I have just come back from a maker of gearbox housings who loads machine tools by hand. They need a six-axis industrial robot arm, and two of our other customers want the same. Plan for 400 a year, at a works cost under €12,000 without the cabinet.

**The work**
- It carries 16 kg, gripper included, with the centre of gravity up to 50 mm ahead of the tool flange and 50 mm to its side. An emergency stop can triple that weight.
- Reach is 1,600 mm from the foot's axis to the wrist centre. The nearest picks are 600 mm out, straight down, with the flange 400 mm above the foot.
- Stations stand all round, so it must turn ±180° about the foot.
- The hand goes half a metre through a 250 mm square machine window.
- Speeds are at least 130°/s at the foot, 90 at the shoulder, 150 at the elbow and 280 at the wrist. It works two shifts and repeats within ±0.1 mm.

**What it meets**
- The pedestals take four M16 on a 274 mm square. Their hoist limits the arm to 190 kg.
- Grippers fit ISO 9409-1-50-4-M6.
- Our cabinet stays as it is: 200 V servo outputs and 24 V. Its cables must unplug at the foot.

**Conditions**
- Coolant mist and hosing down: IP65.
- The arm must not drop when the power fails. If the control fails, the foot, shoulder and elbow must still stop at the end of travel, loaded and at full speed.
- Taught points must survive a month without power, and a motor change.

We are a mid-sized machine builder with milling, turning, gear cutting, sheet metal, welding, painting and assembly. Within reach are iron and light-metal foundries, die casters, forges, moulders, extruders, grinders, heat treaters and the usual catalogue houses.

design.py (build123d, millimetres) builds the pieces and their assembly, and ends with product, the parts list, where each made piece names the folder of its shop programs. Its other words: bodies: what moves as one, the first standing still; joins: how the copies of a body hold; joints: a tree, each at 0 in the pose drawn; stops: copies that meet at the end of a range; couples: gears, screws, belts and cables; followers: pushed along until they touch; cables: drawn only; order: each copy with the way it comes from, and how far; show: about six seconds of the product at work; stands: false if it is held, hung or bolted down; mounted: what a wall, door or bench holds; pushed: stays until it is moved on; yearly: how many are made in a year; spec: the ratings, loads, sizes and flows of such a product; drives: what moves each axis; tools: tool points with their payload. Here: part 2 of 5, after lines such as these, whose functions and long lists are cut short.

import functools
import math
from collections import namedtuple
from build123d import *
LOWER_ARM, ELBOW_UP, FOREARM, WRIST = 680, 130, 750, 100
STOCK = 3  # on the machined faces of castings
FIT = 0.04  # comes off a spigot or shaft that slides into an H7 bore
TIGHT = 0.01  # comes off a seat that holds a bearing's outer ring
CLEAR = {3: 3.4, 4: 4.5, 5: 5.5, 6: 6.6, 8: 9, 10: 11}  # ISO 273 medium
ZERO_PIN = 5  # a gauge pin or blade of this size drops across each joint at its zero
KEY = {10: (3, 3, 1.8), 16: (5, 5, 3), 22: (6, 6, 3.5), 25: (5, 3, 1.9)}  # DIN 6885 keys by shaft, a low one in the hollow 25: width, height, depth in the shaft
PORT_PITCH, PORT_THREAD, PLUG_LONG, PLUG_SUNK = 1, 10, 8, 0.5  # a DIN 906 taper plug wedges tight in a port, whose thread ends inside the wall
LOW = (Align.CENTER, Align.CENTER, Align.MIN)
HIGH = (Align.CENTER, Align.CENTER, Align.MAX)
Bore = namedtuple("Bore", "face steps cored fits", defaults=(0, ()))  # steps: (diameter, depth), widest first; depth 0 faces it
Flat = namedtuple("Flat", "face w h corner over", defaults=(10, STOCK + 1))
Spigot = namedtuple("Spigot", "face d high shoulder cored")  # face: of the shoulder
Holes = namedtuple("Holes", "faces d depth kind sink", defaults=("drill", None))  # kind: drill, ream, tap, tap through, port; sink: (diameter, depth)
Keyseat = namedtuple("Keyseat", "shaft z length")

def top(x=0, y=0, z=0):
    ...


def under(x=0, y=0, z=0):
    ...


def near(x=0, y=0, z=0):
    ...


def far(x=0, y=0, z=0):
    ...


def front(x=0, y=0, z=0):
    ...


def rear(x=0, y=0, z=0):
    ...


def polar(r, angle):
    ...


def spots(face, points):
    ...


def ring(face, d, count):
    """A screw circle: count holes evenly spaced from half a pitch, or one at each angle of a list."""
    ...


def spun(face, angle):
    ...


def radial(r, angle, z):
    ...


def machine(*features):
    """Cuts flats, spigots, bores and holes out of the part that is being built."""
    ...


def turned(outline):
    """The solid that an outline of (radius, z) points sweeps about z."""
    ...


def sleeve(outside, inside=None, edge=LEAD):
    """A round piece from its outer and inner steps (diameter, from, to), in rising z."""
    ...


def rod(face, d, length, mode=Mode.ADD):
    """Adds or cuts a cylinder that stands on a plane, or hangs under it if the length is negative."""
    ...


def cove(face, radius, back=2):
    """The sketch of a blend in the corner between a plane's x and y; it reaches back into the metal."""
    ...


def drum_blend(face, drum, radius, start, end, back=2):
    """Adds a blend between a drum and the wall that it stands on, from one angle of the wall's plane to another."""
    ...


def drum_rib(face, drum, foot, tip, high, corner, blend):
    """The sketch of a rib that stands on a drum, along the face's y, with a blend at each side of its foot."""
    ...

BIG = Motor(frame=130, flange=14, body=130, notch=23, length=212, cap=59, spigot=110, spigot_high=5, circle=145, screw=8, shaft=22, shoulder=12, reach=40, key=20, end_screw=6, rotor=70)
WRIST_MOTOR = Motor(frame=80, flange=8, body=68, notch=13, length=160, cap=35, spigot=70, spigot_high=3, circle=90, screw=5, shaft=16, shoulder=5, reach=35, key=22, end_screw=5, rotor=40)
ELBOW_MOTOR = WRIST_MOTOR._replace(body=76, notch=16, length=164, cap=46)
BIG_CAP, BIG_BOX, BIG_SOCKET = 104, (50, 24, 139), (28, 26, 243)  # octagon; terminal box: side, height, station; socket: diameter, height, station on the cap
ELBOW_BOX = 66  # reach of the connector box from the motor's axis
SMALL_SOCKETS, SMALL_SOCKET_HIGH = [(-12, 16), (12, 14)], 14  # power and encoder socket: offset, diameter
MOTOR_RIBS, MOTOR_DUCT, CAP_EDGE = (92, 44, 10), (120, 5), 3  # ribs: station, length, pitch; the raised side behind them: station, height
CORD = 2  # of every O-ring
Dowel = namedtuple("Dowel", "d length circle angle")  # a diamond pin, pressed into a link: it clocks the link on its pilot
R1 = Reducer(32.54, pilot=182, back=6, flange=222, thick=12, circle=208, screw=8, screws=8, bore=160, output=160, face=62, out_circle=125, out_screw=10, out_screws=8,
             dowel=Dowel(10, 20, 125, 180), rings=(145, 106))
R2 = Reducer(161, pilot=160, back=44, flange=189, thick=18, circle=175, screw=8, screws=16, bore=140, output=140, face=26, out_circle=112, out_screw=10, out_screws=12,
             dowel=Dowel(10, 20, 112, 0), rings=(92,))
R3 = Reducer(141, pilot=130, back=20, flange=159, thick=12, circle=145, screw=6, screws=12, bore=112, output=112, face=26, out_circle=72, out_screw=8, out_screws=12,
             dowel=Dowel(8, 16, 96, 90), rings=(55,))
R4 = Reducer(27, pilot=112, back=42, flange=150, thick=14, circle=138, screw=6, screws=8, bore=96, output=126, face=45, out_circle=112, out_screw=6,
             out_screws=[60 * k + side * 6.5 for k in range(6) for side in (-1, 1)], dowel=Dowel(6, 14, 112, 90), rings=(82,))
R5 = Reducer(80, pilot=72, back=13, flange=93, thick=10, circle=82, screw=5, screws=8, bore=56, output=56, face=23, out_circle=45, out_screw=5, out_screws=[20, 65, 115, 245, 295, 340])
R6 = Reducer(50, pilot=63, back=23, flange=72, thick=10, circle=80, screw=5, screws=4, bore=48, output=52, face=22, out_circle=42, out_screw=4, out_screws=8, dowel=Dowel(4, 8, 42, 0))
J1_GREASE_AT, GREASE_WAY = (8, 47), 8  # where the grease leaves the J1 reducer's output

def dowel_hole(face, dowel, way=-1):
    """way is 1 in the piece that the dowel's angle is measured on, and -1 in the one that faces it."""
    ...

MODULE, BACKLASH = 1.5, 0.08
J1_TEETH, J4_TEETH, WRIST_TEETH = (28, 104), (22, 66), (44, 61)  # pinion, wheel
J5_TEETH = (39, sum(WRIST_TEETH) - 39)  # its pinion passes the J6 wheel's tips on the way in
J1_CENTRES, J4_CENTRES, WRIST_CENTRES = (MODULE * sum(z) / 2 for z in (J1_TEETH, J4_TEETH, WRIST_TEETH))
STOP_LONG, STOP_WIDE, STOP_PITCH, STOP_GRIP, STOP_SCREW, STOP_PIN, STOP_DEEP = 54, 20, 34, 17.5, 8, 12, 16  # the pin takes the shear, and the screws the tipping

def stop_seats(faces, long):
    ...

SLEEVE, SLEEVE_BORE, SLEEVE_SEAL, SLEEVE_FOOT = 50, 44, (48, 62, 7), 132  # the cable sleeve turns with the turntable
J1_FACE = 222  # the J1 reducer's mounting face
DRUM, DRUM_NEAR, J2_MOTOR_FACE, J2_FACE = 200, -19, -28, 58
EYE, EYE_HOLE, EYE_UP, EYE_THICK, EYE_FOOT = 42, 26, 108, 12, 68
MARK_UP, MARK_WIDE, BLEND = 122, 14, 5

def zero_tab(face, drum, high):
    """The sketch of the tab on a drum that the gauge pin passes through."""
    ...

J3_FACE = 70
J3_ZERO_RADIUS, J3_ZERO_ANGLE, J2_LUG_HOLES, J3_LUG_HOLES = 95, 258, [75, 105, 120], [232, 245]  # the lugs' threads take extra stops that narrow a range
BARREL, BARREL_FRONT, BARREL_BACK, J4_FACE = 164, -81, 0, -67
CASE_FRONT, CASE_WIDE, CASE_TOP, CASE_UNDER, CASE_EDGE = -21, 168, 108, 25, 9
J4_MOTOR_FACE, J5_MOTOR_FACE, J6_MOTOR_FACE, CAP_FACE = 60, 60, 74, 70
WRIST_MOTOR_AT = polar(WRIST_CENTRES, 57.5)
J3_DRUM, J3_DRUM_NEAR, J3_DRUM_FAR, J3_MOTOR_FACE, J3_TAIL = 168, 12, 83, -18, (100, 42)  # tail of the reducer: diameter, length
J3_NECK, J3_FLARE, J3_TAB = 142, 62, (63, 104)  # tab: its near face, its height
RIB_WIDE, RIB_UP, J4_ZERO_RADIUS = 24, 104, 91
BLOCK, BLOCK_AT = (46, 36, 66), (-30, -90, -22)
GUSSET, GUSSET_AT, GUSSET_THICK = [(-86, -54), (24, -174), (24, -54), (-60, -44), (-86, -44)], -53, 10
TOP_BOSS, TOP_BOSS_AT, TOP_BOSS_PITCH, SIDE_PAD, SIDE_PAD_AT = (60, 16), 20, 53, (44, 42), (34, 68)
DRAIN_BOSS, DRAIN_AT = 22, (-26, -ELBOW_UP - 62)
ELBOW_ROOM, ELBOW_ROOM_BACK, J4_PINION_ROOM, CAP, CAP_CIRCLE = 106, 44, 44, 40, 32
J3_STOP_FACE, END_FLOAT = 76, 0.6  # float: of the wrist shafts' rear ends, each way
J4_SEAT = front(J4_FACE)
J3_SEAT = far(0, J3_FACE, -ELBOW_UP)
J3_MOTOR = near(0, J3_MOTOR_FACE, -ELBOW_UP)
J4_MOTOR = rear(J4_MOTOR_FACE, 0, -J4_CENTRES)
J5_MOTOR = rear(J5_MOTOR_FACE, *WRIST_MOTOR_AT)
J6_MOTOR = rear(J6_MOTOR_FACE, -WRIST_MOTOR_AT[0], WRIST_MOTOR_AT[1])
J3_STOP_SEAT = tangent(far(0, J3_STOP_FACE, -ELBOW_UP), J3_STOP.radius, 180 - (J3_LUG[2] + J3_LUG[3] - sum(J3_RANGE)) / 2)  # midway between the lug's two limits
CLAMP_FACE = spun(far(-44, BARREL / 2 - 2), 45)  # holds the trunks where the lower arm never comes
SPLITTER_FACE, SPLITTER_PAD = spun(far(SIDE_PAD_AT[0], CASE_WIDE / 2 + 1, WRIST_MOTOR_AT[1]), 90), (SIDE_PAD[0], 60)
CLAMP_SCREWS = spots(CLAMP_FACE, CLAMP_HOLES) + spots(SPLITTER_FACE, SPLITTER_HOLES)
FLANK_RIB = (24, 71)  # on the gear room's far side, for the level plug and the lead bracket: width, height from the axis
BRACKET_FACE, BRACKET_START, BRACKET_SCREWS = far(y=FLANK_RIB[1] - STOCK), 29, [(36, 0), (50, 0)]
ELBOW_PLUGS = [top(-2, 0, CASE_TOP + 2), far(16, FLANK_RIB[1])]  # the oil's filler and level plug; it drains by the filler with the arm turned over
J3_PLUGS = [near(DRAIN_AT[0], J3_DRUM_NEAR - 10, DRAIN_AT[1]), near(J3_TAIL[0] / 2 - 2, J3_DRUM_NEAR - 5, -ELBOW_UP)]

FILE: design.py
ELBOW_CUTS = {
    "forearm side": [Bore(front(BARREL_FRONT), [(BARREL + 60, 0), (R4.flange + 1, J4_FACE - BARREL_FRONT), (R4.pilot, J4_FACE - BARREL_FRONT + R4.back + 1)], ELBOW_ROOM, (R4.pilot,)),
                     Holes(ring(J4_SEAT, R4.circle, R4.screws), R4.screw, 14, "tap"),
                     Holes([front(BARREL_FRONT, 0, side * J4_ZERO_RADIUS) for side in (-1, 1)], ZERO_PIN, 10, "ream")],
    "arm side": [Bore(far(0, J3_DRUM_FAR, -ELBOW_UP), [(R3.flange + 1, J3_DRUM_FAR - J3_FACE), (R3.pilot, J3_DRUM_FAR - J3_FACE + R3.back + 1)], J3_TAIL[0] + 4, (R3.pilot,)),
                 Holes(ring(J3_SEAT, R3.circle, R3.screws), R3.screw, 12, "tap"),
                 Holes(ring(far(0, J3_TAB[0] + EYE_THICK, -ELBOW_UP), 2 * J3_ZERO_RADIUS, [-J3_ZERO_ANGLE]), ZERO_PIN, EYE_THICK + 2, "ream"),
                 *stop_seats([J3_STOP_SEAT], STOP_LONG + 24),
                 Flat(spun(CLAMP_FACE, -45), 46, 56, 5),
                 Flat(SPLITTER_FACE, SPLITTER_PAD[1] + 10, SPLITTER_PAD[0] + 4, 5),
                 Flat(spots(BRACKET_FACE, [(BRACKET_START + 18, 0)])[0], 42, FLANK_RIB[0] + 8, 5),
                 Holes(CLAMP_SCREWS + spots(BRACKET_FACE, BRACKET_SCREWS), 4, 7.5, "tap")],
    "J3 motor side": [Flat(J3_MOTOR, ELBOW_MOTOR.frame + 2, ELBOW_MOTOR.frame + 2, 5),
                      Bore(J3_MOTOR, [(ELBOW_MOTOR.spigot, ELBOW_MOTOR.spigot_high + 1)], 40, (ELBOW_MOTOR.spigot,)),
                      Holes(ring(J3_MOTOR, ELBOW_MOTOR.circle, 4), ELBOW_MOTOR.screw, 10, "tap"),
                      Holes(J3_PLUGS[:1], 10, 21, "port"),
                      Holes(J3_PLUGS[1:], 10, 18, "port")],
    "back": [*[Flat(spots(face, [shift])[0], WRIST_MOTOR.frame + 14, WRIST_MOTOR.frame + 14, 5) for face, shift in ((J6_MOTOR, (0, 4)), (J5_MOTOR, (6, 4)))],
             Flat(J4_MOTOR, WRIST_MOTOR.frame + 3, WRIST_MOTOR.frame + 3, 5),
             *[Bore(face, [(WRIST_MOTOR.spigot, 58)], WRIST_MOTOR.spigot - 2 * STOCK, (WRIST_MOTOR.spigot,)) for face in (J5_MOTOR, J6_MOTOR)],
             Bore(J4_MOTOR, [(WRIST_MOTOR.spigot, WRIST_MOTOR.spigot_high + 1)], J4_PINION_ROOM, (WRIST_MOTOR.spigot,)),
             Bore(rear(CAP_FACE), [(CAP + 1, 0), (22, 11 + END_FLOAT), (19, CAP_FACE - ELBOW_ROOM_BACK + 1)], 0, (22,)),
             Holes(sum((ring(face, WRIST_MOTOR.circle, 4) for face in (J4_MOTOR, J5_MOTOR, J6_MOTOR)), []), WRIST_MOTOR.screw, 10, "tap"),
             Holes(ring(rear(CAP_FACE), CAP_CIRCLE, 4), 3, 7, "tap")],
    "top": [Holes([top(TOP_BOSS_AT + i * (TOP_BOSS[0] - TOP_BOSS[1]) / 2, j * TOP_BOSS_PITCH, CASE_TOP + 2) for i in (-1, 1) for j in (-1, 0, 1) if (i, j) != (-1, 0)], 4, 5, "tap"),
            *[Holes([plug], 8, plug.origin.dot(plug.z_dir) - ELBOW_ROOM / 2 + 2, "port") for plug in ELBOW_PLUGS]],
}


@functools.cache
def elbow_outside():
    pad = WRIST_MOTOR.frame + 1
    with BuildPart() as p:
        with BuildSketch(rear(CASE_FRONT)):  # gear case: front wall
            with Locations((0, CASE_TOP / 2 - 4)):
                RectangleRounded(CASE_WIDE, CASE_TOP + 8, CASE_EDGE)
        extrude(amount=BARREL_BACK - CASE_FRONT + 4)
        with BuildSketch(rear(CASE_FRONT)):
            with Locations((0, (CASE_TOP + CASE_UNDER) / 2)):
                RectangleRounded(CASE_WIDE, CASE_TOP - CASE_UNDER, CASE_EDGE)
        extrude(amount=J5_MOTOR_FACE + STOCK - CASE_FRONT)
        fillet(p.faces().sort_by(Axis.X)[0].edges(), CASE_EDGE - 2)
        with BuildSketch(rear(J5_MOTOR_FACE)):
            with Locations((-CASE_WIDE / 4, (CASE_TOP + CASE_UNDER) / 2)):
                RectangleRounded(CASE_WIDE / 2, CASE_TOP - CASE_UNDER, CASE_EDGE)
        extrude(amount=J6_MOTOR_FACE + STOCK - J5_MOTOR_FACE)
        rod(rear(BARREL_FRONT - STOCK), BARREL, BARREL_BACK - BARREL_FRONT + STOCK)
        rod(rear(BARREL_BACK), ELBOW_ROOM + 16, J4_MOTOR_FACE - BARREL_BACK - 2)
        rod(rear(J4_MOTOR_FACE - 4), CAP, CAP_FACE + STOCK - J4_MOTOR_FACE + 4)
        rod(rear(CASE_FRONT - 13, 0, -J4_CENTRES), J4_PINION_ROOM + 13, J4_MOTOR_FACE - CASE_FRONT + 5)
        with BuildSketch(J4_MOTOR.offset(STOCK)):
            RectangleRounded(pad, pad, 6)
        extrude(amount=-STOCK - 17)
        with BuildPart(mode=Mode.PRIVATE) as drum:  # J3 drum, relieved for the J4 motor
            with Locations(far(z=-ELBOW_UP)):
                add(turned([(0, J3_DRUM_NEAR), (J3_NECK / 2, J3_DRUM_NEAR), (J3_DRUM / 2, J3_FLARE), (J3_DRUM / 2, J3_DRUM_FAR), (0, J3_DRUM_FAR)]))
            fillet(drum.edges().filter_by(GeomType.CIRCLE).sort_by(Axis.Y)[:2], 8)
            with Locations(J4_MOTOR):
                Box(pad + 4, pad + 4, 60, align=LOW, mode=Mode.SUBTRACT)
        add(drum.part)
        with BuildSketch(J3_MOTOR.offset(STOCK)):
            RectangleRounded(pad - 1, pad - 1, 6)
        extrude(amount=J3_MOTOR_FACE - J3_DRUM_NEAR - STOCK - 10)
        with Locations(BLOCK_AT):  # pad for tool lines
            block = Box(*BLOCK, mode=Mode.PRIVATE)
        add(block.fillet(4, block.edges()))
        with BuildSketch(rear(GUSSET_AT)):
            Polygon(*GUSSET, align=None)
        extrude(amount=GUSSET_THICK)
        for side, end in ((1, CASE_FRONT + 8), (-1, GUSSET_AT + 5)):  # zero marks of J4
            extrude(drum_rib(spun(rear(BARREL_FRONT - STOCK), 90 - 90 * side), BARREL, RIB_WIDE, RIB_WIDE, RIB_UP, 4, BLEND), end - BARREL_FRONT + STOCK)
        drum_blend(front(GUSSET_AT + 0.2), BARREL - 0.4, BLEND, 96, 186)
        blend = cove(Plane((CASE_FRONT, BARREL / 2, 0), (-1, 0, 0), (0, 0, -1)), BLEND)  # round the barrel, and up the rib
        revolve(blend.rotate(Axis.X, 25), Axis.X, 130)
        for side in (-1, 1):
            extrude(cove(Plane((CASE_FRONT, side * RIB_WIDE / 2, BARREL / 2 - 4), (-1, 0, 0), (0, 0, -side)), BLEND), RIB_UP - BARREL / 2 - 1, (0, 0, 1))
        extrude(zero_tab(spun(near(0, J3_TAB[0], -ELBOW_UP), J3_ZERO_ANGLE - 90), J3_DRUM / 2, J3_TAB[1]), -EYE_THICK)
        with BuildSketch(top(TOP_BOSS_AT, 0, CASE_TOP)):
            with GridLocations(0, TOP_BOSS_PITCH, 1, 3):
                SlotOverall(*TOP_BOSS)
        extrude(amount=2, taper=30)
        for side, up, size in ((near, SIDE_PAD_AT[1], SIDE_PAD), (far, WRIST_MOTOR_AT[1], SPLITTER_PAD)):
            with BuildSketch(side(SIDE_PAD_AT[0], 0, up).offset(CASE_WIDE / 2)):
                RectangleRounded(*size, 5)
            extrude(amount=3, taper=30)
        with BuildSketch(rear(BARREL_BACK, FLANK_RIB[1] / 2)):
            RectangleRounded(*FLANK_RIB[::-1], 3)
        extrude(amount=J4_MOTOR_FACE - BARREL_BACK - 2)
        for plug, long in zip(J3_PLUGS, (40, 14)):
            rod(plug, DRAIN_BOSS, -long)
        with BuildSketch(J3_STOP_SEAT.offset(2)):
            RectangleRounded(STOP_LONG + 10, STOP_WIDE + 2, 4)
        extrude(amount=-36)
    return p.part


@functools.cache
def elbow_cores():
    """The wrist drives' gear case and the J3 reducer's room, each with its prints"""
    with BuildPart() as gears:
        with Locations(rear()):
            add(sleeve([(R4.flange - 2 * STOCK, BARREL_FRONT - 25, J4_FACE - STOCK), (ELBOW_ROOM, J4_FACE - STOCK, ELBOW_ROOM_BACK)], edge=3))
        rod(J4_MOTOR.offset(25), J4_PINION_ROOM, -25 - J4_MOTOR_FACE + CASE_FRONT - 7)
        for face in (J5_MOTOR, J6_MOTOR):
            rod(face.offset(25), WRIST_MOTOR.spigot - 2 * STOCK, -25 - face.origin.X + CASE_FRONT + 10)
    with BuildPart() as reducer:
        with Locations(far(z=-ELBOW_UP)):
            add(sleeve([(40, J3_MOTOR_FACE - 25, J3_DRUM_NEAR + 9), (J3_TAIL[0] + 4, J3_DRUM_NEAR + 9, J3_FACE + STOCK), (R3.flange - 2 * STOCK, J3_FACE + STOCK, J3_DRUM_FAR + 25)], edge=3))
        with BuildSketch(near(0, J3_DRUM_NEAR + 9, -ELBOW_UP)):  # channel to the drain
            SlotCenterPoint((0.7 * DRAIN_AT[0], 0.7 * (DRAIN_AT[1] + ELBOW_UP)), (DRAIN_AT[0], DRAIN_AT[1] + ELBOW_UP), 11)
        extrude(amount=-12)
    return gears.part, reducer.part


def make_elbow_housing():
    with BuildPart() as p:
        add(elbow_outside())
        add(elbow_cores(), mode=Mode.SUBTRACT)
        machine(*sum(ELBOW_CUTS.values(), []))
    return p.part


# ---------------------------------------------------------------- forearm tube: z runs forward from its rear face
TUBE, TUBE_WALL, TUBE_START, TUBE_LONG = 94, 7, BARREL_FRONT - 1, 408
ROOT_STRAIGHT, ROOT_END, COLLAR, FLARE, COLLAR_THICK = 38, 108, 128, 34, 10
ROOT_POCKET, COLLAR_POCKET, COLLAR_CIRCLE, COLLAR_PILOT = (35, 49, 63), (26, 48), 110, 88  # width, radius of the base, seat of the screws
TUBE_MARK = (30, 14, 100, 14)  # width at the foot and at the tip, height, length
J4_OUTPUT = J4_FACE - R4.face
TUBE_SEAT = TUBE_START - J4_OUTPUT
POCKET_ANGLES = [60 * k for k in range(6)]
LIP_BORE, LIP_THICK, RETAINER_SEAT = 48, 16, (58, 9)  # the lip that the bearing retainer stands on
CARRIER_SEAT, COLLAR_DOWEL = (92, 3), Dowel(6, 14, COLLAR_CIRCLE, 90)

FOREARM_CUTS = {
    "root": [Bore(under(), [(BARREL + 50, 0), (R4.flange + 2, TUBE_SEAT - 12), (R4.output, TUBE_SEAT), (CARRIER_SEAT[0], TUBE_SEAT + CARRIER_SEAT[1])], TUBE - 2 * TUBE_WALL, (R4.output, CARRIER_SEAT[0])),
             Holes(ring(under(z=TUBE_SEAT), R4.out_circle, R4.out_screws), CLEAR[R4.out_screw], ROOT_POCKET[2] - TUBE_SEAT + 1),
             dowel_hole(under(z=TUBE_SEAT), R4.dowel),
             Holes([under(0, -J4_ZERO_RADIUS)], ZERO_PIN, TUBE_MARK[3] + 2, "ream")],
    "collar": [Bore(top(z=TUBE_LONG), [(COLLAR + 6, 0), (COLLAR_PILOT, 5), RETAINER_SEAT], LIP_BORE, (COLLAR_PILOT, RETAINER_SEAT[0])),
               Holes(ring(top(z=TUBE_LONG), COLLAR_CIRCLE, POCKET_ANGLES), CLEAR[6], COLLAR_THICK + 1),
               dowel_hole(top(z=TUBE_LONG), COLLAR_DOWEL, 1)],
    "pockets": [Flat(radial(base, a, z), 56, wide, 5, 34) for a in POCKET_ANGLES
                for wide, base, z in ((*ROOT_POCKET[:2], ROOT_POCKET[2] + 28), (*COLLAR_POCKET, TUBE_LONG - COLLAR_THICK - 28))],
}


@functools.cache
def forearm_outside():
    with BuildPart() as p:
        with BuildSketch(Plane.XZ) as s:
            Polygon((0, -10), (BARREL / 2, -10), (BARREL / 2, ROOT_STRAIGHT), (TUBE / 2, ROOT_END), (TUBE / 2, TUBE_LONG - FLARE - 6), (COLLAR / 2, TUBE_LONG - 8),
                    (COLLAR / 2, TUBE_LONG + 10), (0, TUBE_LONG + 10), align=None)
            fillet(s.vertices().filter_by(lambda v: 0 < v.Y < TUBE_LONG - 20), 36)
        revolve(axis=Axis.Z)
        foot, tip, high, length = TUBE_MARK
        extrude(drum_rib(spun(top(z=-10), 180), BARREL, foot, tip, high, 3, BLEND), length + 10)  # zero mark of J4
        with BuildSketch(rear()):  # the ends' stock is drafted from the parting
            Polygon((-high - 5, -2), (0, -STOCK - 1.5), (high + 5, -2), (high + 5, TUBE_LONG + 2), (0, TUBE_LONG + STOCK + 1.5), (-high - 5, TUBE_LONG + 2), align=None)
        extrude(amount=BARREL, both=True, mode=Mode.INTERSECT)
    return p.part


@functools.cache
def forearm_core():
    """The bore that the wrist shafts run in, with a print at each end"""
    bore = TUBE - 2 * TUBE_WALL
    return sleeve([(R4.output - 2 * STOCK, -35, TUBE_SEAT - STOCK), (bore, TUBE_SEAT - STOCK, TUBE_LONG - LIP_THICK), (LIP_BORE, TUBE_LONG - LIP_THICK, TUBE_LONG + 40)], edge=3)


def make_forearm_tube():
    with BuildPart() as p:
        add(forearm_outside())
        add(forearm_core(), mode=Mode.SUBTRACT)
        machine(*sum(FOREARM_CUTS.values(), []))
    return p.part


# ---------------------------------------------------------------- fork and its covers, about the wrist centre
FORK_BACK = FOREARM + TUBE_START - TUBE_LONG
CHEEK_ROUND, CHEEK_ROWS, CHEEK_BACK = 58, [(52, 53), (122, 57)], 170  # rows: station, half height
NEAR_INNER, NEAR_FACE, FAR_INNER, FAR_FLOOR, FAR_FACE, FAR_RIM = -44, -58, 46, 70, 97, 10
CROTCH, SHOULDER_BACK, FACET = (66, 101), 188, (14, 36)  # crotch: at the axis, at the top; facet: where it starts, its half height at the near cheek
FORK_NECK, COLLAR_ROUND, CHEEK_RING, CHEEK_EDGE, CROTCH_BOSS = 92, 36, 96, 3, (18, (69, 24, 9))  # boss: diameter, middle of its face
NECK_BORE, COLLAR_SPIGOT = 72, 4
Sheave = namedtuple("Sheave", "teeth tip flange")
SMALL_PULLEY, LARGE_PULLEY, BELT_BACK = Sheave(18, 27.5, 32), Sheave(28, 43.4, 48), 1.75  # HTD 5M: the belts step up, so that the gears and long shafts run slowly
CROSS, J5_FACE = 124, 62  # station of the cross shafts, which leaves a 365 belt 1.5 slack; mounting face of the J5 reducer
CARTRIDGE, CARTRIDGE_FLANGE, CARTRIDGE_CIRCLE, CARTRIDGE_LONG, FLANGE_THICK = 54, 70, 62, 32, 4
SUPPORT, SUPPORT_SEAL, HUB_BEARING = (55, 72, 9), (55, 66, 4), (45, 58, 7)  # bearings 6811 and 6809
SUPPORT_FLOAT = 1  # behind the 6811's outer ring: the J5 reducer alone locates the wrist body along its axis
SUPPORT_SEAT = SUPPORT[2] + SUPPORT_FLOAT
SMALL_MOUNT, LARGE_MOUNT, TUBE_MOUNT = 30, 42, 53  # from a mitre gear's apex to the shoulder behind it
SHIM = 1  # chosen from 0.5 to 1.5: one sets each mitre gear, and one leaves the 6809 and each cross shaft up to 0.05 of end play
IDLER, TENSIONER_AT, ECCENTRIC = (17, 30, 7), (52, 25), 5  # bearing 6903, set 4 to 14 into the strand: it takes up 0.3 to 3.4 of belt
TENSIONER_SCREW = (TENSIONER_AT[0] + ECCENTRIC, TENSIONER_AT[1])
DOME, DOME_AXIS, DOME_WALL, DOME_SEAM, DOME_EDGE = [(-62, -59), (-42, -75), (-17, -86), (10, -92), (55, -96), (110, -97), (CHEEK_BACK + 4, -95)], 5, 4, 108, 4
DOME_SCREWS, DOME_SEAT, DOME_PLUGS, DOME_SINK = [(99, 42), (82, 28), (82, -28), (99, -42)], -81, [(27, 0), (63, 0)], 11  # the belt is seen and plucked through the plugs' holes
FAR_SCREWS = [polar(CHEEK_ROUND - 5, a) for a in (115, 180, 245)] + [(x, side * z) for x, z in ((24, 51), (88, 50), (150, 52)) for side in (-1, 1)]
J5_ZERO_AT = polar(CHEEK_ROUND - 5, 160)
FORK_PLUGS, DIMPLE = [top(28, 57, 55), top(140, 76, CHEEK_ROWS[-1][1])], (15, 1.5)  # button heads blank off the threads for a tool line's bracket
MITRE_PLUGS = [under(CROSS, 22, -CHEEK_ROWS[-1][1]), Plane((CROSS, *polar(49, 250)), (1, 0, 0), (0, *polar(1, 250)))]  # the mitre gears' grease goes in at one and out at the other

FORK_CUTS = {
    "collar": [Spigot(rear(FORK_BACK), COLLAR_PILOT - 2.5 * FIT, COLLAR_SPIGOT, COLLAR, NECK_BORE),
               Bore(rear(CROSS + TUBE_MOUNT + 1), [(HUB_BEARING[1], HUB_BEARING[2] + SHIM + 1), (HUB_BEARING[1] - 3, HUB_BEARING[2] + 11)], HUB_BEARING[1] - 2 * STOCK, (HUB_BEARING[1],)),
               Holes(ring(rear(FORK_BACK), COLLAR_CIRCLE, POCKET_ANGLES), 6, 16, "tap"),
               Holes(ring(rear(FORK_BACK - 17), COLLAR_CIRCLE, POCKET_ANGLES), 5, 20),
               dowel_hole(rear(FORK_BACK), COLLAR_DOWEL)],
    "near side": [Flat(near(54, NEAR_FACE), 296, 190, 31.5),
                  Bore(near(y=NEAR_FACE), [(SUPPORT[1], SUPPORT_SEAT), (SUPPORT_SEAL[1], NEAR_INNER - NEAR_FACE + 1)], SUPPORT_SEAL[1] - 2 * STOCK, (SUPPORT[1],)),
                  Bore(near(CROSS, NEAR_FACE), [(CARTRIDGE, CARTRIDGE_LONG + 10)], CARTRIDGE - 2 * STOCK, (CARTRIDGE,)),
                  Holes(ring(near(CROSS, NEAR_FACE), CARTRIDGE_CIRCLE, 4) + spots(near(y=NEAR_FACE), [*DOME_SCREWS, TENSIONER_SCREW]), 4, 9, "tap")],
    "far side": [Flat(far(54, FAR_FACE), 296, 190, 31.5),
                 Bore(far(y=FAR_FLOOR), [(R5.flange + 1, FAR_FLOOR - J5_FACE), (R5.pilot, FAR_FLOOR - FAR_INNER + 3)], R5.pilot - 2 * STOCK, (R5.pilot,)),
                 Bore(far(CROSS, FAR_FLOOR), [(CARTRIDGE_FLANGE + 2, 0), (CARTRIDGE, CARTRIDGE_LONG + 22)], CARTRIDGE - 2 * STOCK, (CARTRIDGE,)),
                 Holes(ring(far(y=J5_FACE), R5.circle, R5.screws), R5.screw, 10, "tap"),
                 Flat(spots(far(y=FAR_FLOOR), [TENSIONER_SCREW])[0], *[IDLER[1] + 2 * ECCENTRIC + 2] * 2, 10, FAR_FACE - FAR_FLOOR + 1),
                 Holes(ring(far(CROSS, FAR_FLOOR), CARTRIDGE_CIRCLE, 4) + spots(far(y=FAR_FLOOR), [TENSIONER_SCREW]) + spots(far(y=FAR_FACE), FAR_SCREWS), 4, 9, "tap"),
                 Holes(spots(far(y=FAR_FACE), [J5_ZERO_AT]), ZERO_PIN, FAR_FACE - FAR_INNER + 2, "ream")],
    "top": [Holes(FORK_PLUGS[:1], 6, 9, "tap"), Holes(FORK_PLUGS[1:], 6, FAR_RIM + 2, "tap through")],
    "under": [Holes(MITRE_PLUGS[:1], 8, CHEEK_ROWS[-1][1] - CARTRIDGE / 2 + 2, "port"), Holes(MITRE_PLUGS[1:], 8, 22, "port")],
}


def cheek_outline(y, inset=0, back=CHEEK_BACK):
    with BuildSketch(near(y=y)) as s:
        with BuildLine():
            r, high, end = CHEEK_ROUND - inset, CHEEK_ROWS[-1][1] - inset, back - inset * 0.7
            ThreePointArc((0, r), (-r, 0), (0, -r))
            for side in (-1, 1):
                edge = Spline((0, side * r), *[(x, side * (z - inset)) for x, z in CHEEK_ROWS], tangents=((1, 0), (1, 0)))
                Line(edge @ 1, (end, side * high))
            Line((end, high), (end, -high))
        make_face()
        fillet(s.vertices().group_by(Axis.X)[-1], 1.5 + 0.7 * inset)
    return s.sketch


@functools.cache
def fork_outside():
    high = CHEEK_ROWS[-1][1]
    with BuildPart() as p:
        extrude(cheek_outline(FAR_FACE + STOCK, back=SHOULDER_BACK + 10), FAR_FACE - NEAR_FACE + 2 * STOCK)
        with BuildSketch(top(z=-high - 5)) as plan:  # shoulders
            Polygon((-70, NEAR_FACE - 5), (CHEEK_BACK, NEAR_FACE - 5), (CHEEK_BACK, NEAR_FACE + 1), (SHOULDER_BACK, -20), (SHOULDER_BACK, 24), (CHEEK_BACK, FAR_FACE - 4),
                    (CHEEK_BACK, FAR_FACE + 5), (-70, FAR_FACE + 5), align=None)
            fillet(plan.vertices().group_by(Axis.X)[-1], 40)
        extrude(amount=2 * high + 10, mode=Mode.INTERSECT)
        with BuildSketch(near(y=FAR_INNER)) as gap:  # room for the wrist body's swing
            Polygon((-70, -high - 5), (CROTCH[1] + 8, -high - 5), (CROTCH[0] - 3, 0), (CROTCH[1] + 8, high + 5), (-70, high + 5), align=None)
            fillet(gap.vertices().filter_by(lambda v: abs(v.Y) < 1), 20)
        room = extrude(amount=FAR_INNER - NEAR_INNER, mode=Mode.PRIVATE)
        add(room.fillet(BLEND, [e for e in room.edges().group_by(Axis.Y)[-1] if e.center().X > CROTCH[0] - 5]), mode=Mode.SUBTRACT)
        inside = p.faces().filter_by(Plane.XZ).filter_by(lambda face: abs(face.center().Y - FAR_INNER) < 0.1)[0]
        fillet([e for e in inside.edges() if e.center().X < CROTCH[0] - 5 or e.geom_type == GeomType.BSPLINE], CHEEK_EDGE)
        with Locations(near(y=FAR_INNER)):
            Cone(CHEEK_RING / 2 + 2, CHEEK_RING / 2, 2, align=LOW)
        rod(rear(*CROTCH_BOSS[1]), CROTCH_BOSS[0], 12)
        with Locations(*[plug.offset(-DIMPLE[1]) for plug in FORK_PLUGS]):
            Cone(DIMPLE[0] / 2 - DIMPLE[1], DIMPLE[0] / 2 + 3 * DIMPLE[1], 4 * DIMPLE[1], align=LOW, mode=Mode.SUBTRACT)
        with BuildSketch(rear(CROTCH[0])):
            for side in (-1, 1):
                Polygon(*[(y, side * z) for y, z in ((NEAR_INNER, FACET[1]), (FACET[0] + 5, high + 2), (NEAR_INNER, high + 2))][::side], align=None)
        extrude(amount=SHOULDER_BACK - CROTCH[0] + 5, mode=Mode.SUBTRACT)
        with BuildSketch(Plane.XY) as s:  # neck and collar
            with BuildLine():
                dome = Spline((FORK_BACK - COLLAR_ROUND, FORK_NECK / 2), (FORK_BACK - 10, COLLAR / 2), tangents=((0.6, 1), (1, 0)))
                Polyline(dome @ 1, (FORK_BACK + STOCK, COLLAR / 2), (FORK_BACK + STOCK, 0), (CHEEK_BACK - 8, 0), (CHEEK_BACK - 8, FORK_NECK / 2 - 8), (SHOULDER_BACK, FORK_NECK / 2), dome @ 0)
            make_face()
            fillet(s.vertices().sort_by_distance(dome @ 0)[0], BLEND)
        revolve(axis=Axis.X)
        rod(rear(FORK_BACK + STOCK), COLLAR_PILOT + 2 * STOCK, COLLAR_SPIGOT)
    return p.part


@functools.cache
def fork_core():
    """The mitre gears' case, the belt's room and the wrist's bores, with their prints"""
    with BuildPart() as p:
        extrude(cheek_outline(FAR_FLOOR + 2, FAR_RIM), -FAR_FACE + FAR_FLOOR - 25)
        rod(far(y=FAR_INNER - 5), R5.pilot - 2 * STOCK, FAR_FACE - FAR_INNER)
        rod(far(CROSS, NEAR_FACE - 25), CARTRIDGE - 2 * STOCK, FAR_FACE - NEAR_FACE + 25)
        rod(far(y=NEAR_FACE - 25), SUPPORT_SEAL[1] - 2 * STOCK, FAR_INNER - NEAR_FACE + 25)
        rod(rear(CROSS - 31), HUB_BEARING[1] + 2, 31 + 38)
        rod(rear(CROSS), HUB_BEARING[1] - 2 * STOCK, FORK_BACK - CROSS + 30)
        rod(rear(CROSS + TUBE_MOUNT + 1), NECK_BORE, FORK_BACK - CROSS - TUBE_MOUNT + 30)
    return p.part


def make_fork():
    with BuildPart() as p:
        add(fork_outside())
        add(fork_core(), mode=Mode.SUBTRACT)
        machine(*sum(FORK_CUTS.values(), []))
    return p.part


DOME_CUTS = {
    "joint face": [Flat(far(54, NEAR_FACE), 296, 190, 31.5)],
    "outside": [Holes(spots(near(y=DOME[-2][1]), DOME_SCREWS), CLEAR[4], NEAR_FACE - DOME[-2][1] + 1, sink=(DOME_SINK, DOME_SEAT - DOME[-2][1])),
                Holes(spots(near(y=DOME[-2][1]), DOME_PLUGS), 4, 17.5, "tap through", (DOME_SINK, 7))],
}


def dome(inset):
    with BuildPart() as p:
        with BuildSketch(Plane.XY):
            with BuildLine():
                crown = Spline([(x, y + inset) for x, y in DOME])
                Polyline(crown @ 1, (DOME[-1][0], DOME_AXIS), (DOME[0][0], DOME_AXIS), crown @ 0)
            make_face()
        revolve(axis=Axis((0, DOME_AXIS, 0), (1, 0, 0)), revolution_arc=120)
    return p.part.rotate(Axis((0, DOME_AXIS, 0), (1, 0, 0)), -60)


@functools.cache
def near_cover_core():
    """The J6 belt's room, less the screws' bosses"""
    with BuildPart() as p:
        loft([cheek_outline(NEAR_FACE + STOCK + 1, DOME_WALL + 1), cheek_outline(NEAR_FACE - 42, DOME_WALL + 3)])
        add(dome(DOME_WALL), mode=Mode.INTERSECT)
        with Locations(*spots(near(y=NEAR_FACE + STOCK + 2), DOME_SCREWS)):
            Cone(4.3, 5.3, 44, align=LOW, mode=Mode.SUBTRACT)  # slim where the belt passes
        with Locations(*spots(near(y=DOME_SEAT + 2), DOME_SCREWS), *spots(near(y=DOME_SEAT), DOME_PLUGS)):
            Cone(DOME_SINK / 2 + 3, DOME_SINK / 2 + 3.5, 18, align=LOW, mode=Mode.SUBTRACT)
    return p.part


def near_cover_skin(inset):
    with BuildPart() as p:
        loft([cheek_outline(y, inset + draft, CHEEK_BACK + 20) for y, draft in ((NEAR_FACE + STOCK, 0), (NEAR_FACE - 42, 1))])
        add(dome(inset), mode=Mode.INTERSECT)
        crown = p.faces().filter_by(GeomType.REVOLUTION).sort_by(SortBy.AREA)[-1]
        fillet([e for e in crown.edges() if e.center().X < CHEEK_BACK], DOME_EDGE - inset)
    return p.part


@functools.cache
def near_cover_outside():
    with BuildPart() as p:
        add(near_cover_skin(0))
        with BuildSketch(top(z=-60)):
            Polygon((CHEEK_BACK - 1, -100), (CHEEK_BACK + 20, -100), (CHEEK_BACK + 20, -54), (CHEEK_BACK, -54), align=None)
        extrude(amount=120, mode=Mode.SUBTRACT)
        with BuildPart(mode=Mode.SUBTRACT):  # seam
            with BuildSketch(top(z=-60)):
                Polygon((DOME_SEAM - 2, -100), (DOME_SEAM + 2, -100), (DOME_SEAM + 0.7, -54), (DOME_SEAM - 0.7, -54), align=None)
            extrude(amount=120)
            add(near_cover_skin(0.6), mode=Mode.SUBTRACT)
    return p.part


def make_near_cover():
    with BuildPart() as p:
        add(near_cover_outside())
        add(near_cover_core(), mode=Mode.SUBTRACT)
        machine(*sum(DOME_CUTS.values(), []))
    return p.part


# ---------------------------------------------------------------- wrist body, about the wrist centre
WRIST_ROUND, WRIST_NEAR, WRIST_FAR, WRIST_BLOCK, WRIST_BLOCK_BACK, WRIST_EDGE = 70, -40, 42, R6.flange, -39, 9
J6_FACE, NOSE, MITRE_ROOM = -66, 68, 31
J5_OUTPUT = J5_FACE - R5.face
WRIST_PLUGS = [under(0, -14, -WRIST_ROUND / 2), rear(WRIST_ROUND / 2, 10)]  # the grease's inlet and outlet


def zero_notch(face, rim, long):
    """A notch for the gauge blade in a rim, along the face's y"""
    return Flat(spots(face.offset(-long), [(0, rim + math.copysign(1.5, rim))])[0], ZERO_PIN, 9, 2, long + 0.5)


WRIST_CUTS = {
    "near side": [Bore(near(y=WRIST_NEAR), [(WRIST_ROUND + 4, 0), (MITRE_ROOM, 18 - WRIST_NEAR)], 0, (MITRE_ROOM,)),
                  Holes(ring(near(y=WRIST_NEAR), R5.out_circle, R5.out_screws), CLEAR[R5.out_screw], -WRIST_NEAR + 2)],
    "far side": [Bore(far(y=WRIST_FAR), [(WRIST_ROUND + 4, 0), (R5.output, WRIST_FAR - J5_OUTPUT)], 0, (R5.output,)),
                 Holes(ring(far(y=J5_OUTPUT), R5.out_circle, R5.out_screws), CLEAR[R5.out_screw], J5_OUTPUT + 2),
                 Holes(spots(far(y=WRIST_BLOCK / 2), [J5_ZERO_AT]), ZERO_PIN, 5, "ream")],
    "nose": [Flat(front(J6_FACE), WRIST_BLOCK + 20, WRIST_BLOCK + 20),
             Bore(front(J6_FACE), [(R6.pilot, R6.back + 1), (MITRE_ROOM + 1, -J6_FACE - 4)], 0, (R6.pilot,)),
             Holes(ring(front(J6_FACE), R6.circle, R6.screws), R6.screw, 11, "tap"),
             zero_notch(front(J6_FACE), WRIST_BLOCK / 2 + 1, 8)],
    "jig": [Holes(WRIST_PLUGS, 8, PORT_THREAD + 2, "port"), Holes(WRIST_PLUGS, 5, (WRIST_ROUND - MITRE_ROOM) / 2 + 1)],
}

@functools.cache
def wrist_casting():
    with BuildPart() as p:
        with BuildSketch(rear(J6_FACE - STOCK)):
            RectangleRounded(WRIST_BLOCK, WRIST_BLOCK, WRIST_EDGE)
        extrude(amount=WRIST_BLOCK_BACK - J6_FACE + STOCK)
        fillet(p.faces().sort_by(Axis.X)[-1].edges(), 3)
        with BuildSketch(rear(WRIST_BLOCK_BACK - 4)):
            RectangleRounded(WRIST_ROUND - 2, WRIST_ROUND - 2, WRIST_EDGE + 6)
        extrude(amount=-WRIST_BLOCK_BACK + 4 - 6)
        rod(far(y=WRIST_NEAR - STOCK), WRIST_ROUND, WRIST_FAR - WRIST_NEAR + 2 * STOCK)
    return p.part


def make_wrist_body():
    with BuildPart() as p:
        add(wrist_casting())
        machine(*sum(WRIST_CUTS.values(), []))
    return p.part


# ---------------------------------------------------------------- servo motors
def motor_section(m, face):
    with BuildSketch(face) as s:
        Rectangle(m.body, m.body - 2 * m.notch)
        Rectangle(m.body - 2 * m.notch, m.body)
        fillet(s.vertices().filter_by(lambda v: max(abs(v.X), abs(v.Y)) < m.body / 2 - 1), m.notch / 5)
    return s.sketch


def motor_inside(m):
    """Stations along the axis: the ends of the stack, the brake and the encoder."""
    return (-m.length + 62, -m.flange - 16), (-m.length + 14, -m.length + 42), (-m.length - m.cap + 8, -m.length - 6)


def face_groove(bore):
    """Takes an O-ring in a flat face, squeezed by a quarter."""
    return sleeve([(bore + 2.4 * CORD, -0.75 * CORD, 1)], [(bore - 0.4, -0.75 * CORD, 1)], 0)


def make_motor_stator(m):
    """Housing with winding, bearings, shaft seal and end cap."""
    stack, brake, encoder = motor_inside(m)
    back = -m.length - m.cap
    with BuildPart() as p:
        with BuildSketch():
            RectangleRounded(m.frame, m.frame, m.frame / 20)
        extrude(amount=-m.flange)
        extrude(motor_section(m, top(z=-m.flange)), m.flange - m.length)
        add(sleeve([(m.spigot - FIT, -1, m.spigot_high)]))
        if m is BIG:
            with BuildSketch(top(z=-m.length)):
                RegularPolygon(BIG_CAP / 2, 8, major_radius=False, rotation=22.5)
            extrude(amount=-m.cap)
            with Locations(far(0, m.body / 2, -BIG_BOX[2])):
                Box(BIG_BOX[0], BIG_BOX[0], BIG_BOX[1], align=LOW)
            rod(far(0, m.body / 2 + BIG_BOX[1], -BIG_BOX[2]), *BIG_SOCKET[:2])
            rod(far(0, BIG_CAP / 2, -BIG_SOCKET[2]), *BIG_SOCKET[:2])
        else:
            extrude(motor_section(m, top(z=-m.length)), -m.cap)
            if m is ELBOW_MOTOR:
                with Locations((ELBOW_BOX / 2 - 10, 0, back)):
                    box = Box(ELBOW_BOX + 20, m.body, m.cap, align=LOW, mode=Mode.PRIVATE)
                add(box.fillet(CAP_EDGE + 1, box.edges().filter_by(Axis.Z).group_by(Axis.X)[-1]))
                fillet(p.edges().group_by(Axis.Z)[0], CAP_EDGE)
                for offset_, d in SMALL_SOCKETS:
                    rod(top(ELBOW_BOX - 12, offset_, -m.length), d, SMALL_SOCKET_HIGH)
            else:
                with Locations(*[rear(m.body / 2, k * MOTOR_RIBS[2], -MOTOR_RIBS[0]) for k in (-1.5, -0.5, 0.5, 1.5)]):
                    Box(MOTOR_RIBS[2] / 2, MOTOR_RIBS[1], 2, align=LOW)
                with Locations(rear(m.body / 2, 0, (back - MOTOR_DUCT[0]) / 2)):
                    Box(m.body - 2 * m.notch, -back - MOTOR_DUCT[0], MOTOR_DUCT[1], align=LOW)
                for offset_, d in SMALL_SOCKETS:
                    rod(under(-offset_ / 2, offset_, back), d, SMALL_SOCKET_HIGH)
        journal = m.shaft + 4.06
        add(sleeve([(m.rotor, *encoder), (journal, encoder[1], brake[0]), (m.rotor + 10, brake[0], brake[1] + 2), (journal, brake[1] + 2, stack[0] - 1),
                    (m.rotor + 1, stack[0] - 1, stack[1] + 1), (journal, stack[1] + 1, m.spigot_high)], edge=0), mode=Mode.SUBTRACT)
        add(face_groove(m.spigot + CORD), mode=Mode.SUBTRACT)
        with Locations(*ring(top(), m.circle, 4)):
            Cylinder(CLEAR[m.screw] / 2, m.flange, align=HIGH, mode=Mode.SUBTRACT)
    return p.part


def keyseat(seat):
    """Cuts a DIN 6885 keyseat into the +x side of the shaft that is being built."""
    width, _, depth = KEY[seat.shaft]
    with BuildSketch(Plane((seat.shaft / 2 - depth, 0, seat.z), (0, 0, 1), (1, 0, 0))) as slot:
        SlotOverall(seat.length, width)
    extrude(slot.sketch, depth + 1, mode=Mode.SUBTRACT)


def keyway_top(bore):
    _, high, depth = KEY[bore]
    return bore / 2 - depth + high + 0.2


def keyway(bore):
    """Cuts a DIN 6885 keyway through the hub that is being built."""
    Box(keyway_top(bore), KEY[bore][0], 400, align=(Align.MIN, Align.CENTER, Align.CENTER), mode=Mode.SUBTRACT)


def key_place(seat):
    return Pos(seat.shaft / 2 - KEY[seat.shaft][2], 0, seat.z)


def make_key(seat):
    width, high, _ = KEY[seat.shaft]
    with BuildPart() as p:
        with BuildSketch(Plane((0, 0, 0), (0, 0, 1), (1, 0, 0))):
            SlotOverall(seat.length, width)
        extrude(amount=high)
    return p.part


def motor_key(m):
    return Keyseat(m.shaft, m.reach - 3 - m.key / 2, m.key)


def motor_thread(m):
    return Holes([top(z=m.reach)], m.end_screw, 15, "tap")


def make_motor_rotor(m):
    """Shaft with magnets"""
    stack, _, encoder = motor_inside(m)
    with BuildPart() as p:
        add(sleeve([(m.shaft + 4, encoder[0] + 4, stack[0]), (m.rotor, *stack), (m.shaft + 4, stack[1], m.shoulder), (m.shaft, m.shoulder, m.reach)]))
        keyseat(motor_key(m))
        machine(motor_thread(m))
    return p.part


def make_motor_brake(m):
    """Spring-applied, released by 24 V"""
    brake = motor_inside(m)[1]
    return sleeve([(m.rotor + 10, *brake)], [(m.shaft + 5, *brake)])


def make_motor_encoder(m):
    """17-bit multi-turn absolute encoder"""
    low, high = motor_inside(m)[2]
    return sleeve([(m.rotor, low + 2, high)], [(m.shaft + 5, low + 2, high)])


# ---------------------------------------------------------------- reducers
Input = namedtuple("Input", "hub start gear end through")  # the gear or wave generator: (diameter, from, to)
Round = namedtuple("Round", "outside inside grooves", defaults=(None, ()))  # steps (diameter, from, to) in rising z; grooves: (root diameter, middle) for O-rings
RUN, SUN_FLOAT, GROOVE_WIDE = 0.06, 1.5, 1.4 * CORD  # play of what turns inside a bought unit; end float of an input gear that its motor's shaft carries
SHOULDER = 12.8  # bears on the inner ring of a 10 mm bearing only
J1_WHEEL_UNDER, J4_WHEEL_BACK, WHEEL_SUNK = 242, -4, 3
INPUTS = {
    R1.flange: Input(76, J1_FACE - J1_WHEEL_UNDER - WHEEL_SUNK, (84, 2, 14), 29, 57),
    R2.flange: Input(36, J2_MOTOR_FACE + BIG.shoulder - J2_FACE, (44, -36, -24), -4, 16),
    R3.flange: Input(28, J3_MOTOR_FACE + ELBOW_MOTOR.shoulder - J3_FACE, (36, -14, -4), 4, 16),
    R4.flange: Input(44, J4_FACE - J4_WHEEL_BACK + 9, (52, -34, -24), -6, 30),
    R5.flange: Input(SHOULDER, J5_FACE - FAR_FLOOR - FLANGE_THICK - 2, (40, -5, 3), 8, 0),
    R6.flange: Input(SHOULDER, J6_FACE + SMALL_MOUNT, (42, -15, -8), -3, 0),
}
J1_WHEEL_CIRCLE, J1_WHEEL_SEAT, J4_WHEEL_CIRCLE, J4_WHEEL_SEAT, TOOL_SPIGOT = 84, 96, 44, 56, 20
PULLEY_SEAT, MITRE_SEAT = 13, 17
INPUT_KEYS = {R5.flange: Keyseat(10, INPUTS[R5.flange].start - 6, 8), R6.flange: Keyseat(10, INPUTS[R6.flange].start - 7, 8)}


def ring_groove(root, z):
    """Takes an O-ring in a spigot, squeezed by a quarter."""
    span = z - GROOVE_WIDE / 2, z + GROOVE_WIDE / 2
    return sleeve([(root + 2.5 * CORD, *span)], [(root, *span)], 0)


def output_threads(r):
    return Holes(ring(top(z=r.face), r.out_circle, r.out_screws), r.out_screw, {R4.flange: 11, R5.flange: 14, R6.flange: 7}.get(r.flange, 2 * r.out_screw + 1), "tap through" if r is R4 else "tap")


def input_threads(r):
    start = INPUTS[r.flange].start
    if r is R1 or r is R4:
        return Holes(ring(under(z=start), J1_WHEEL_CIRCLE if r is R1 else J4_WHEEL_CIRCLE, 6), 5 if r is R1 else 4, 10 if r is R1 else 9, "tap through")
    return Holes([under(z=start - (PULLEY_SEAT if r is R5 else MITRE_SEAT))], 4, 10, "tap through")


def carrier(r):
    """Where the output starts, its waist inside the pin ring or flexspline, and where the case ends."""
    start = -8 if r is R5 else 4 - r.back if r is R6 else 2 - r.back
    end = {R1.flange: 56, R4.flange: 30, R5.flange: 16, R6.flange: 21}.get(r.flange, r.face - 5)
    return start, (start + 0.45 * (end - start), start + 0.6 * (end - start)), end


def make_reducer_case(r):
    start, waist, end = carrier(r)
    hub, pilot = INPUTS[r.flange].hub + RUN, r.pilot - FIT
    outside = {R1.flange: [(pilot, -r.back, 0), (r.flange, 0, r.thick), (r.pilot, r.thick, end)],
               R3.flange: [(J3_TAIL[0], -J3_TAIL[1], -r.back), (pilot, -r.back, 0), (r.flange, 0, r.thick), (r.bore + 8, r.thick, end)],
               R5.flange: [(r.bore, -r.back, -r.thick), (r.flange, -r.thick, 0), (pilot, 0, end)],
               R6.flange: [(pilot, -r.back, 0), (NOSE, 0, end)]}.get(r.flange, [(pilot, -r.back, 0), (r.flange, 0, r.thick), (r.circle - 2 * r.screw - 4, r.thick, end)])
    mouth = [(r.bore + RUN, waist[1], end - 7), (r.output + RUN, end - 7, end)] if r is R6 else [(r.bore + RUN, waist[1], end)]
    with BuildPart() as p:
        add(sleeve(outside, [(hub, outside[0][1], start - 0.5), (r.bore + RUN, start - 0.5, waist[0]), (r.bore - 4, *waist), *mouth], 0.3))
        if r is R6:
            with BuildSketch():
                RectangleRounded(r.flange, r.flange, WRIST_EDGE)
                Circle(r.output / 2 + 1, mode=Mode.SUBTRACT)
            extrude(amount=r.thick)
            with Locations(*ring(top(z=r.thick), r.circle, r.screws)):
                CounterBoreHole(CLEAR[r.screw] / 2, 4.7, 5, r.thick)
        else:
            with Locations(*ring(top(), r.circle, r.screws)):
                Cylinder(CLEAR[r.screw] / 2, r.thick, align=HIGH if r is R5 else LOW, mode=Mode.SUBTRACT)
        if r.flange > R5.flange:  # O-ring groove
            add(ring_groove(r.pilot - 1.5 * CORD, -3), mode=Mode.SUBTRACT)
    return p.part


def make_reducer_output(r):
    start, waist, end = carrier(r)
    i, step = INPUTS[r.flange], end + 1 if r is R4 else end - 6.5 if r is R6 else r.face - 5
    play = SUN_FLOAT if r is R2 or r is R3 else RUN / 2
    low, high, beyond = i.gear[1] - play, i.gear[2] + play, i.end + max(play, 1)
    with BuildPart() as p:
        add(sleeve([(r.bore, start, waist[0] - 0.03), (r.bore - 4.5, waist[0] - 0.03, waist[1] + 0.03), (r.bore, waist[1] + 0.03, step), (r.output - FIT, step, r.face)],
                   [(i.hub + RUN, start, low), (i.gear[0] + 0.5, low, high), (i.hub + RUN, high, beyond), (i.through, beyond, r.face)], 0.3))
        machine(output_threads(r), *[dowel_hole(top(z=r.face), r.dowel, 1)] if r.dowel else [])
        for bore in r.rings:
            add(Pos(0, 0, r.face) * face_groove(bore), mode=Mode.SUBTRACT)
        if r is R1:
            rod(top(J1_GREASE_AT[0], -J1_GREASE_AT[1], r.face), GREASE_WAY, start - r.face, Mode.SUBTRACT)
        if r is R6:
            rod(top(z=r.face), TOOL_SPIGOT, -3, Mode.SUBTRACT)
    return p.part


def make_reducer_input(r):
    i = INPUTS[r.flange]
    outside = [(i.hub, i.start, i.gear[1]), i.gear, (i.hub, i.gear[2], i.end)]
    if r is R1 or r is R4:
        outside = [(J1_WHEEL_SEAT if r is R1 else J4_WHEEL_SEAT, i.start, i.start + 10), (i.hub, i.start + 10, i.gear[1]), *outside[1:]]
    if r.flange in INPUT_KEYS:
        outside.insert(0, (10, input_threads(r).faces[0].origin.Z, i.start))
    with BuildPart() as p:
        add(sleeve(outside, [(i.through * (r is R1 or r is R4), outside[0][1], i.end)], 0.3))
        if r is R2 or r is R3:
            m = BIG if r is R2 else ELBOW_MOTOR
            rod(top(z=i.start), m.shaft, m.reach - m.shoulder + 2, Mode.SUBTRACT)
            rod(top(z=i.start), CLEAR[m.end_screw], i.end - i.start, Mode.SUBTRACT)
            with Locations((0, 0, i.start)):
                Box(keyway_top(m.shaft), KEY[m.shaft][0], m.reach - m.shoulder, align=(Align.MIN, Align.CENTER, Align.MIN), mode=Mode.SUBTRACT)
        else:
            machine(input_threads(r))
        if r.flange in INPUT_KEYS:
            keyseat(INPUT_KEYS[r.flange])
    return p.part


# ---------------------------------------------------------------- spur gears
# After hardening, a gear works grinds the flanks to ISO 1328 grade 6, as the shop has no machine for it
# The elbow's three pairs run in an ISO VG 150 oil bath: 7.5 m/s at J4, 14 at J5 and 11.5 at J6. The J1 pair, at 6.4 m/s, runs in its reducer's grease.
Gear = namedtuple("Gear", "teeth span blank bore holes", defaults=(None, ()))  # span: of the teeth; bore: if it is keyed
PRESSURE = math.radians(20)
WHEEL_WIDE, J1_WHEEL_WIDE, B6705, B6810 = 12, 15, (25, 32, 4), (SLEEVE, 65, 7)


def tip(teeth):
    return MODULE * (teeth + 2)


def pinion(m, teeth, hub, span):
    return Gear(teeth, span, Round([(hub, m.shoulder, span[0]), (tip(teeth), *span)], [(m.shaft, m.shoulder, span[1])]), m.shaft)


J1_PINION = pinion(BIG, J1_TEETH[0], 36, (23, 42))
J4_PINION = pinion(WRIST_MOTOR, J4_TEETH[0], 26, (63, 77))
WRIST_PINION = pinion(WRIST_MOTOR, WRIST_TEETH[0], 28, (34, 47))
J5_PINION = pinion(WRIST_MOTOR, J5_TEETH[0], 28, WRIST_PINION.span)
J1_BEARING_SEAT = J1_WHEEL_WIDE - B6810[2] - 1  # the wheel's second bearing stands on the cable sleeve
J1_WHEEL = Gear(J1_TEETH[1], (0, J1_WHEEL_WIDE),
                Round([(tip(J1_TEETH[1]), 0, J1_WHEEL_WIDE)], [(J1_WHEEL_SEAT, 0, WHEEL_SUNK), (B6810[1] - 5, WHEEL_SUNK, J1_BEARING_SEAT), (B6810[1], J1_BEARING_SEAT, J1_WHEEL_WIDE)]),
                holes=[Holes(ring(top(z=J1_WHEEL_WIDE), J1_WHEEL_CIRCLE, 6), CLEAR[5], J1_WHEEL_WIDE - 1, sink=(10, 4)),
                       *[Holes(ring(top(z=J1_WHEEL_WIDE), 120, count), d, J1_WHEEL_WIDE + 1) for count, d in ((8, 20), ([0, 180], 8))]])  # to lighten it, and to hold it on the mill
J4_WHEEL = Gear(J4_TEETH[1], (0, WHEEL_WIDE), Round([(tip(J4_TEETH[1]), 0, WHEEL_WIDE)], [(B6705[1], 0, WHEEL_WIDE - WHEEL_SUNK), (J4_WHEEL_SEAT, WHEEL_WIDE - WHEEL_SUNK, WHEEL_WIDE)]),
                holes=[Holes(ring(under(), J4_WHEEL_CIRCLE, 6), CLEAR[4], WHEEL_WIDE)])
J5_HUB, J5_HUB_LONG, J6_HUB, J6_HUB_LONG = 42, 12, 17, 17
J5_WHEEL = Gear(J5_TEETH[1], (0, WHEEL_WIDE), Round([(tip(J5_TEETH[1]), 0, WHEEL_WIDE), (J5_HUB, WHEEL_WIDE, WHEEL_WIDE + J5_HUB_LONG)], [(25, 0, WHEEL_WIDE + J5_HUB_LONG)]), 25,
                [Holes([front(-J5_HUB / 2, 0, WHEEL_WIDE + J5_HUB_LONG / 2)], 5, 10, "tap through")])
J6_WHEEL = Gear(WRIST_TEETH[1], (0, WHEEL_WIDE), Round([(J6_HUB, -J6_HUB_LONG, 0), (tip(WRIST_TEETH[1]), 0, WHEEL_WIDE)], [(10, -J6_HUB_LONG, WHEEL_WIDE)]), 10)


def half_tooth(teeth, module, r):
    """Half the angle that an involute tooth takes up at radius r, in degrees."""
    pitch = module * teeth / 2
    roll = math.acos(min(pitch * math.cos(PRESSURE) / r, 1))
    return math.degrees((math.pi * module / 2 - BACKLASH) / 2 / pitch + math.tan(PRESSURE) - PRESSURE - math.tan(roll) + roll)


def tooth_gap(teeth):
    """The space between two teeth, about +x, with the hob's radius at its root."""
    pitch, root = MODULE * teeth / 2, MODULE * (teeth / 2 - 1.25)
    radii = [pitch + MODULE * k for k in (-0.9, -0.5, 0, 0.5, 1.1)]
    flank = [polar(r, 180 / teeth - half_tooth(teeth, MODULE, r)) for r in radii]
    with BuildSketch() as s:
        with BuildLine():
            up, down = Spline(flank), Spline([(x, -y) for x, y in flank])
            Spline(down @ 0, (root + 0.12, -flank[0][1] * 0.62), (root, 0), (root + 0.12, flank[0][1] * 0.62), up @ 0)
            Polyline(up @ 1, (radii[-1] + 1, 0), down @ 1)
        make_face()
    return s.sketch


def make_gear(g):
    gap = tooth_gap(g.teeth)
    with BuildPart() as p:
        add(sleeve(*g.blank[:2]))
        extrude([face for place in PolarLocations(0, g.teeth, 180 / g.teeth) for face in gap.moved(Pos(0, 0, g.span[0]) * place).faces()], g.span[1] - g.span[0], (0, 0, 1), mode=Mode.SUBTRACT)
        if g.bore:
            keyway(g.bore)
        machine(*g.holes)
    return p.part


def meshed(face, teeth, wheel, wheel_teeth):
    """A pinion's plane, turned so that its teeth lie in the wheel's gaps."""
    there, back = wheel.to_local_coords(face.origin), face.to_local_coords(wheel.origin)
    share = math.atan2(there.Y, there.X) * wheel_teeth / math.tau * face.z_dir.dot(wheel.z_dir)
    return spun(face, (math.degrees(math.atan2(back.Y, back.X)) - (0.5 - share) * 360 / teeth) % (360 / teeth))


# ---------------------------------------------------------------- catalogue mitre gears, about their apex
Mitre = namedtuple("Mitre", "module teeth face toe bore hub")  # hub: steps (diameter, to)
SMALL_MITRE = Mitre(1.25, 22, 6, 11, 10, [(20, SMALL_MOUNT - SHIM)])
LARGE_MITRE = Mitre(2, 25, 9, 23, 10, [(32, LARGE_MOUNT - SHIM)])
TUBE_MITRE = Mitre(2, 25, 9, 23, 25, [(49, TUBE_MOUNT - HUB_BEARING[2]), (HUB_BEARING[0], TUBE_MOUNT)])
TUBE_MITRE_SCREW = Holes([front(-TUBE_MITRE.hub[0][0] / 2, 0, 39)], 5, 13, "tap through")


def make_mitre_gear(g):
    pitch, lean = g.module * g.teeth / 2, math.sqrt(0.5)
    cone, virtual = pitch / lean, g.teeth / lean
    toe = 1 - g.face / cone

    def heel(rise, size=1.0):
        return (pitch + rise * lean) * size, (pitch - rise * lean) * size

    def gap(size):
        """A tooth space on the back cone, scaled toward the apex."""
        side = [polar(r := cone + k * g.module, 180 / virtual - half_tooth(virtual, g.module, r) + 0.1) for k in (-1.25, -0.6, 0, 0.55, 1.2)]
        rim = side + [(x, -y) for x, y in side[::-1]]
        return Wire.make_polygon([(heel(x - cone, size)[0], y * size, heel(x - cone, size)[1]) for x, y in rim])

    back = heel(-1.6 * g.module)
    line = [(g.bore / 2, g.toe), (heel(-1.6 * g.module, toe)[0] - 1, g.toe), heel(-1.6 * g.module, toe), heel(g.module, toe), heel(g.module), back]
    at = back[1] + 0.5
    for d, to in g.hub:
        line, at = line + [(d / 2, at), (d / 2, to)], to
    space = Solid.make_loft([gap(toe - 0.06), gap(1.04)], ruled=True)
    with BuildPart() as p:
        add(turned(line + [(g.bore / 2, at)]))
        with PolarLocations(0, g.teeth, 180 / g.teeth):
            add(space, mode=Mode.SUBTRACT)
        keyway(g.bore)
        if g is TUBE_MITRE:
            machine(TUBE_MITRE_SCREW)
    return p.part


# ---------------------------------------------------------------- shafts, cartridges and pulleys
# Both long shafts are located by the 6809 in the fork and float at the elbow, so that the mitre gears keep their mesh.
# The inner shaft's rear 6800 slides in the tube, so that only the front one locates it, between a shoulder and a snap ring.
# The tube's rear runs in the J4 wheel: the inner shaft then whirls at 6,000 rpm and runs at 2,410; the tube at 11,800 and 2,740.
B6800, B6900, SHAFT_SEAL, TUBE_SEAL = (10, 19, 5), (10, 22, 6), (13, 19, 4), (28, 40, 7)
INNER_SEAL_AT = B6800[2] + 1
APEX = CROSS - FOREARM  # of the fork's mitre gears, from the elbow
J5_WHEEL_BACK = J5_MOTOR_FACE - WRIST_PINION.span[0]
J6_WHEEL_BACK = J6_MOTOR_FACE - WRIST_PINION.span[0]
SPACER_THICK, END_BEARING_BACK = 2, 65
TUBE_SHAFT_LONG = J5_WHEEL_BACK - APEX - SMALL_MOUNT
TUBE_SPACER_AT, TUBE_SPACER_LONG, TUBE_SHOULDER, TUBE_BORE = WHEEL_WIDE + J5_HUB_LONG, 8, 27, 17
TUBE_SPACER = Round([(29, 0, TUBE_SPACER_LONG - 1), (TUBE_SHOULDER, TUBE_SPACER_LONG - 1, TUBE_SPACER_LONG)], [(25.1, 0, TUBE_SPACER_LONG)])
BACKING_THICK = 3
BACKING_RING = Round([(48.5, 0, BACKING_THICK)], [(25.1, 0, BACKING_THICK)])
SNAP_GROOVE, SNAP_WIRE, SNAP_GAP = (19.6, 1.1), (1.75, 1), 40  # snap ring SB 19: its groove's diameter and width, its wire's height and thickness, its gap in degrees
FRONT_6800_FACE = TUBE_SHAFT_LONG - SPACER_THICK
FRONT_6800_SEAT = FRONT_6800_FACE - B6800[2]
TUBE_SEATS = TUBE_SPACER_AT + TUBE_SPACER_LONG + B6705[2], TUBE_SHAFT_LONG - TUBE_MOUNT + SMALL_MOUNT - BACKING_THICK
TUBE_SHAFT = Round([(25, 0, TUBE_SEATS[0]), (TUBE_SHOULDER, TUBE_SEATS[0], TUBE_SEATS[0] + 2), (TUBE_SEAL[0], TUBE_SEATS[0] + 2, TUBE_SEATS[1]), (25, TUBE_SEATS[1], TUBE_SHAFT_LONG)],
                   [(B6800[1], 0, INNER_SEAL_AT + SHAFT_SEAL[2]), (TUBE_BORE, INNER_SEAL_AT + SHAFT_SEAL[2], FRONT_6800_SEAT),
                    (B6800[1] - TIGHT, FRONT_6800_SEAT, TUBE_SHAFT_LONG)])
SNAP_GROOVE_FLANK = FRONT_6800_FACE + SNAP_WIRE[1]  # the one that the ring bears on
TUBE_KEYS = [Keyseat(25, z, 10) for z in (18, TUBE_SHAFT_LONG - 16)]  # on 2.1 of wall, and 3 or more from the bores at the ends
INNER_ENDS = J5_WHEEL_BACK - END_BEARING_BACK + 0.5, TUBE_SHAFT_LONG + MITRE_SEAT  # in the tube shaft's coordinates
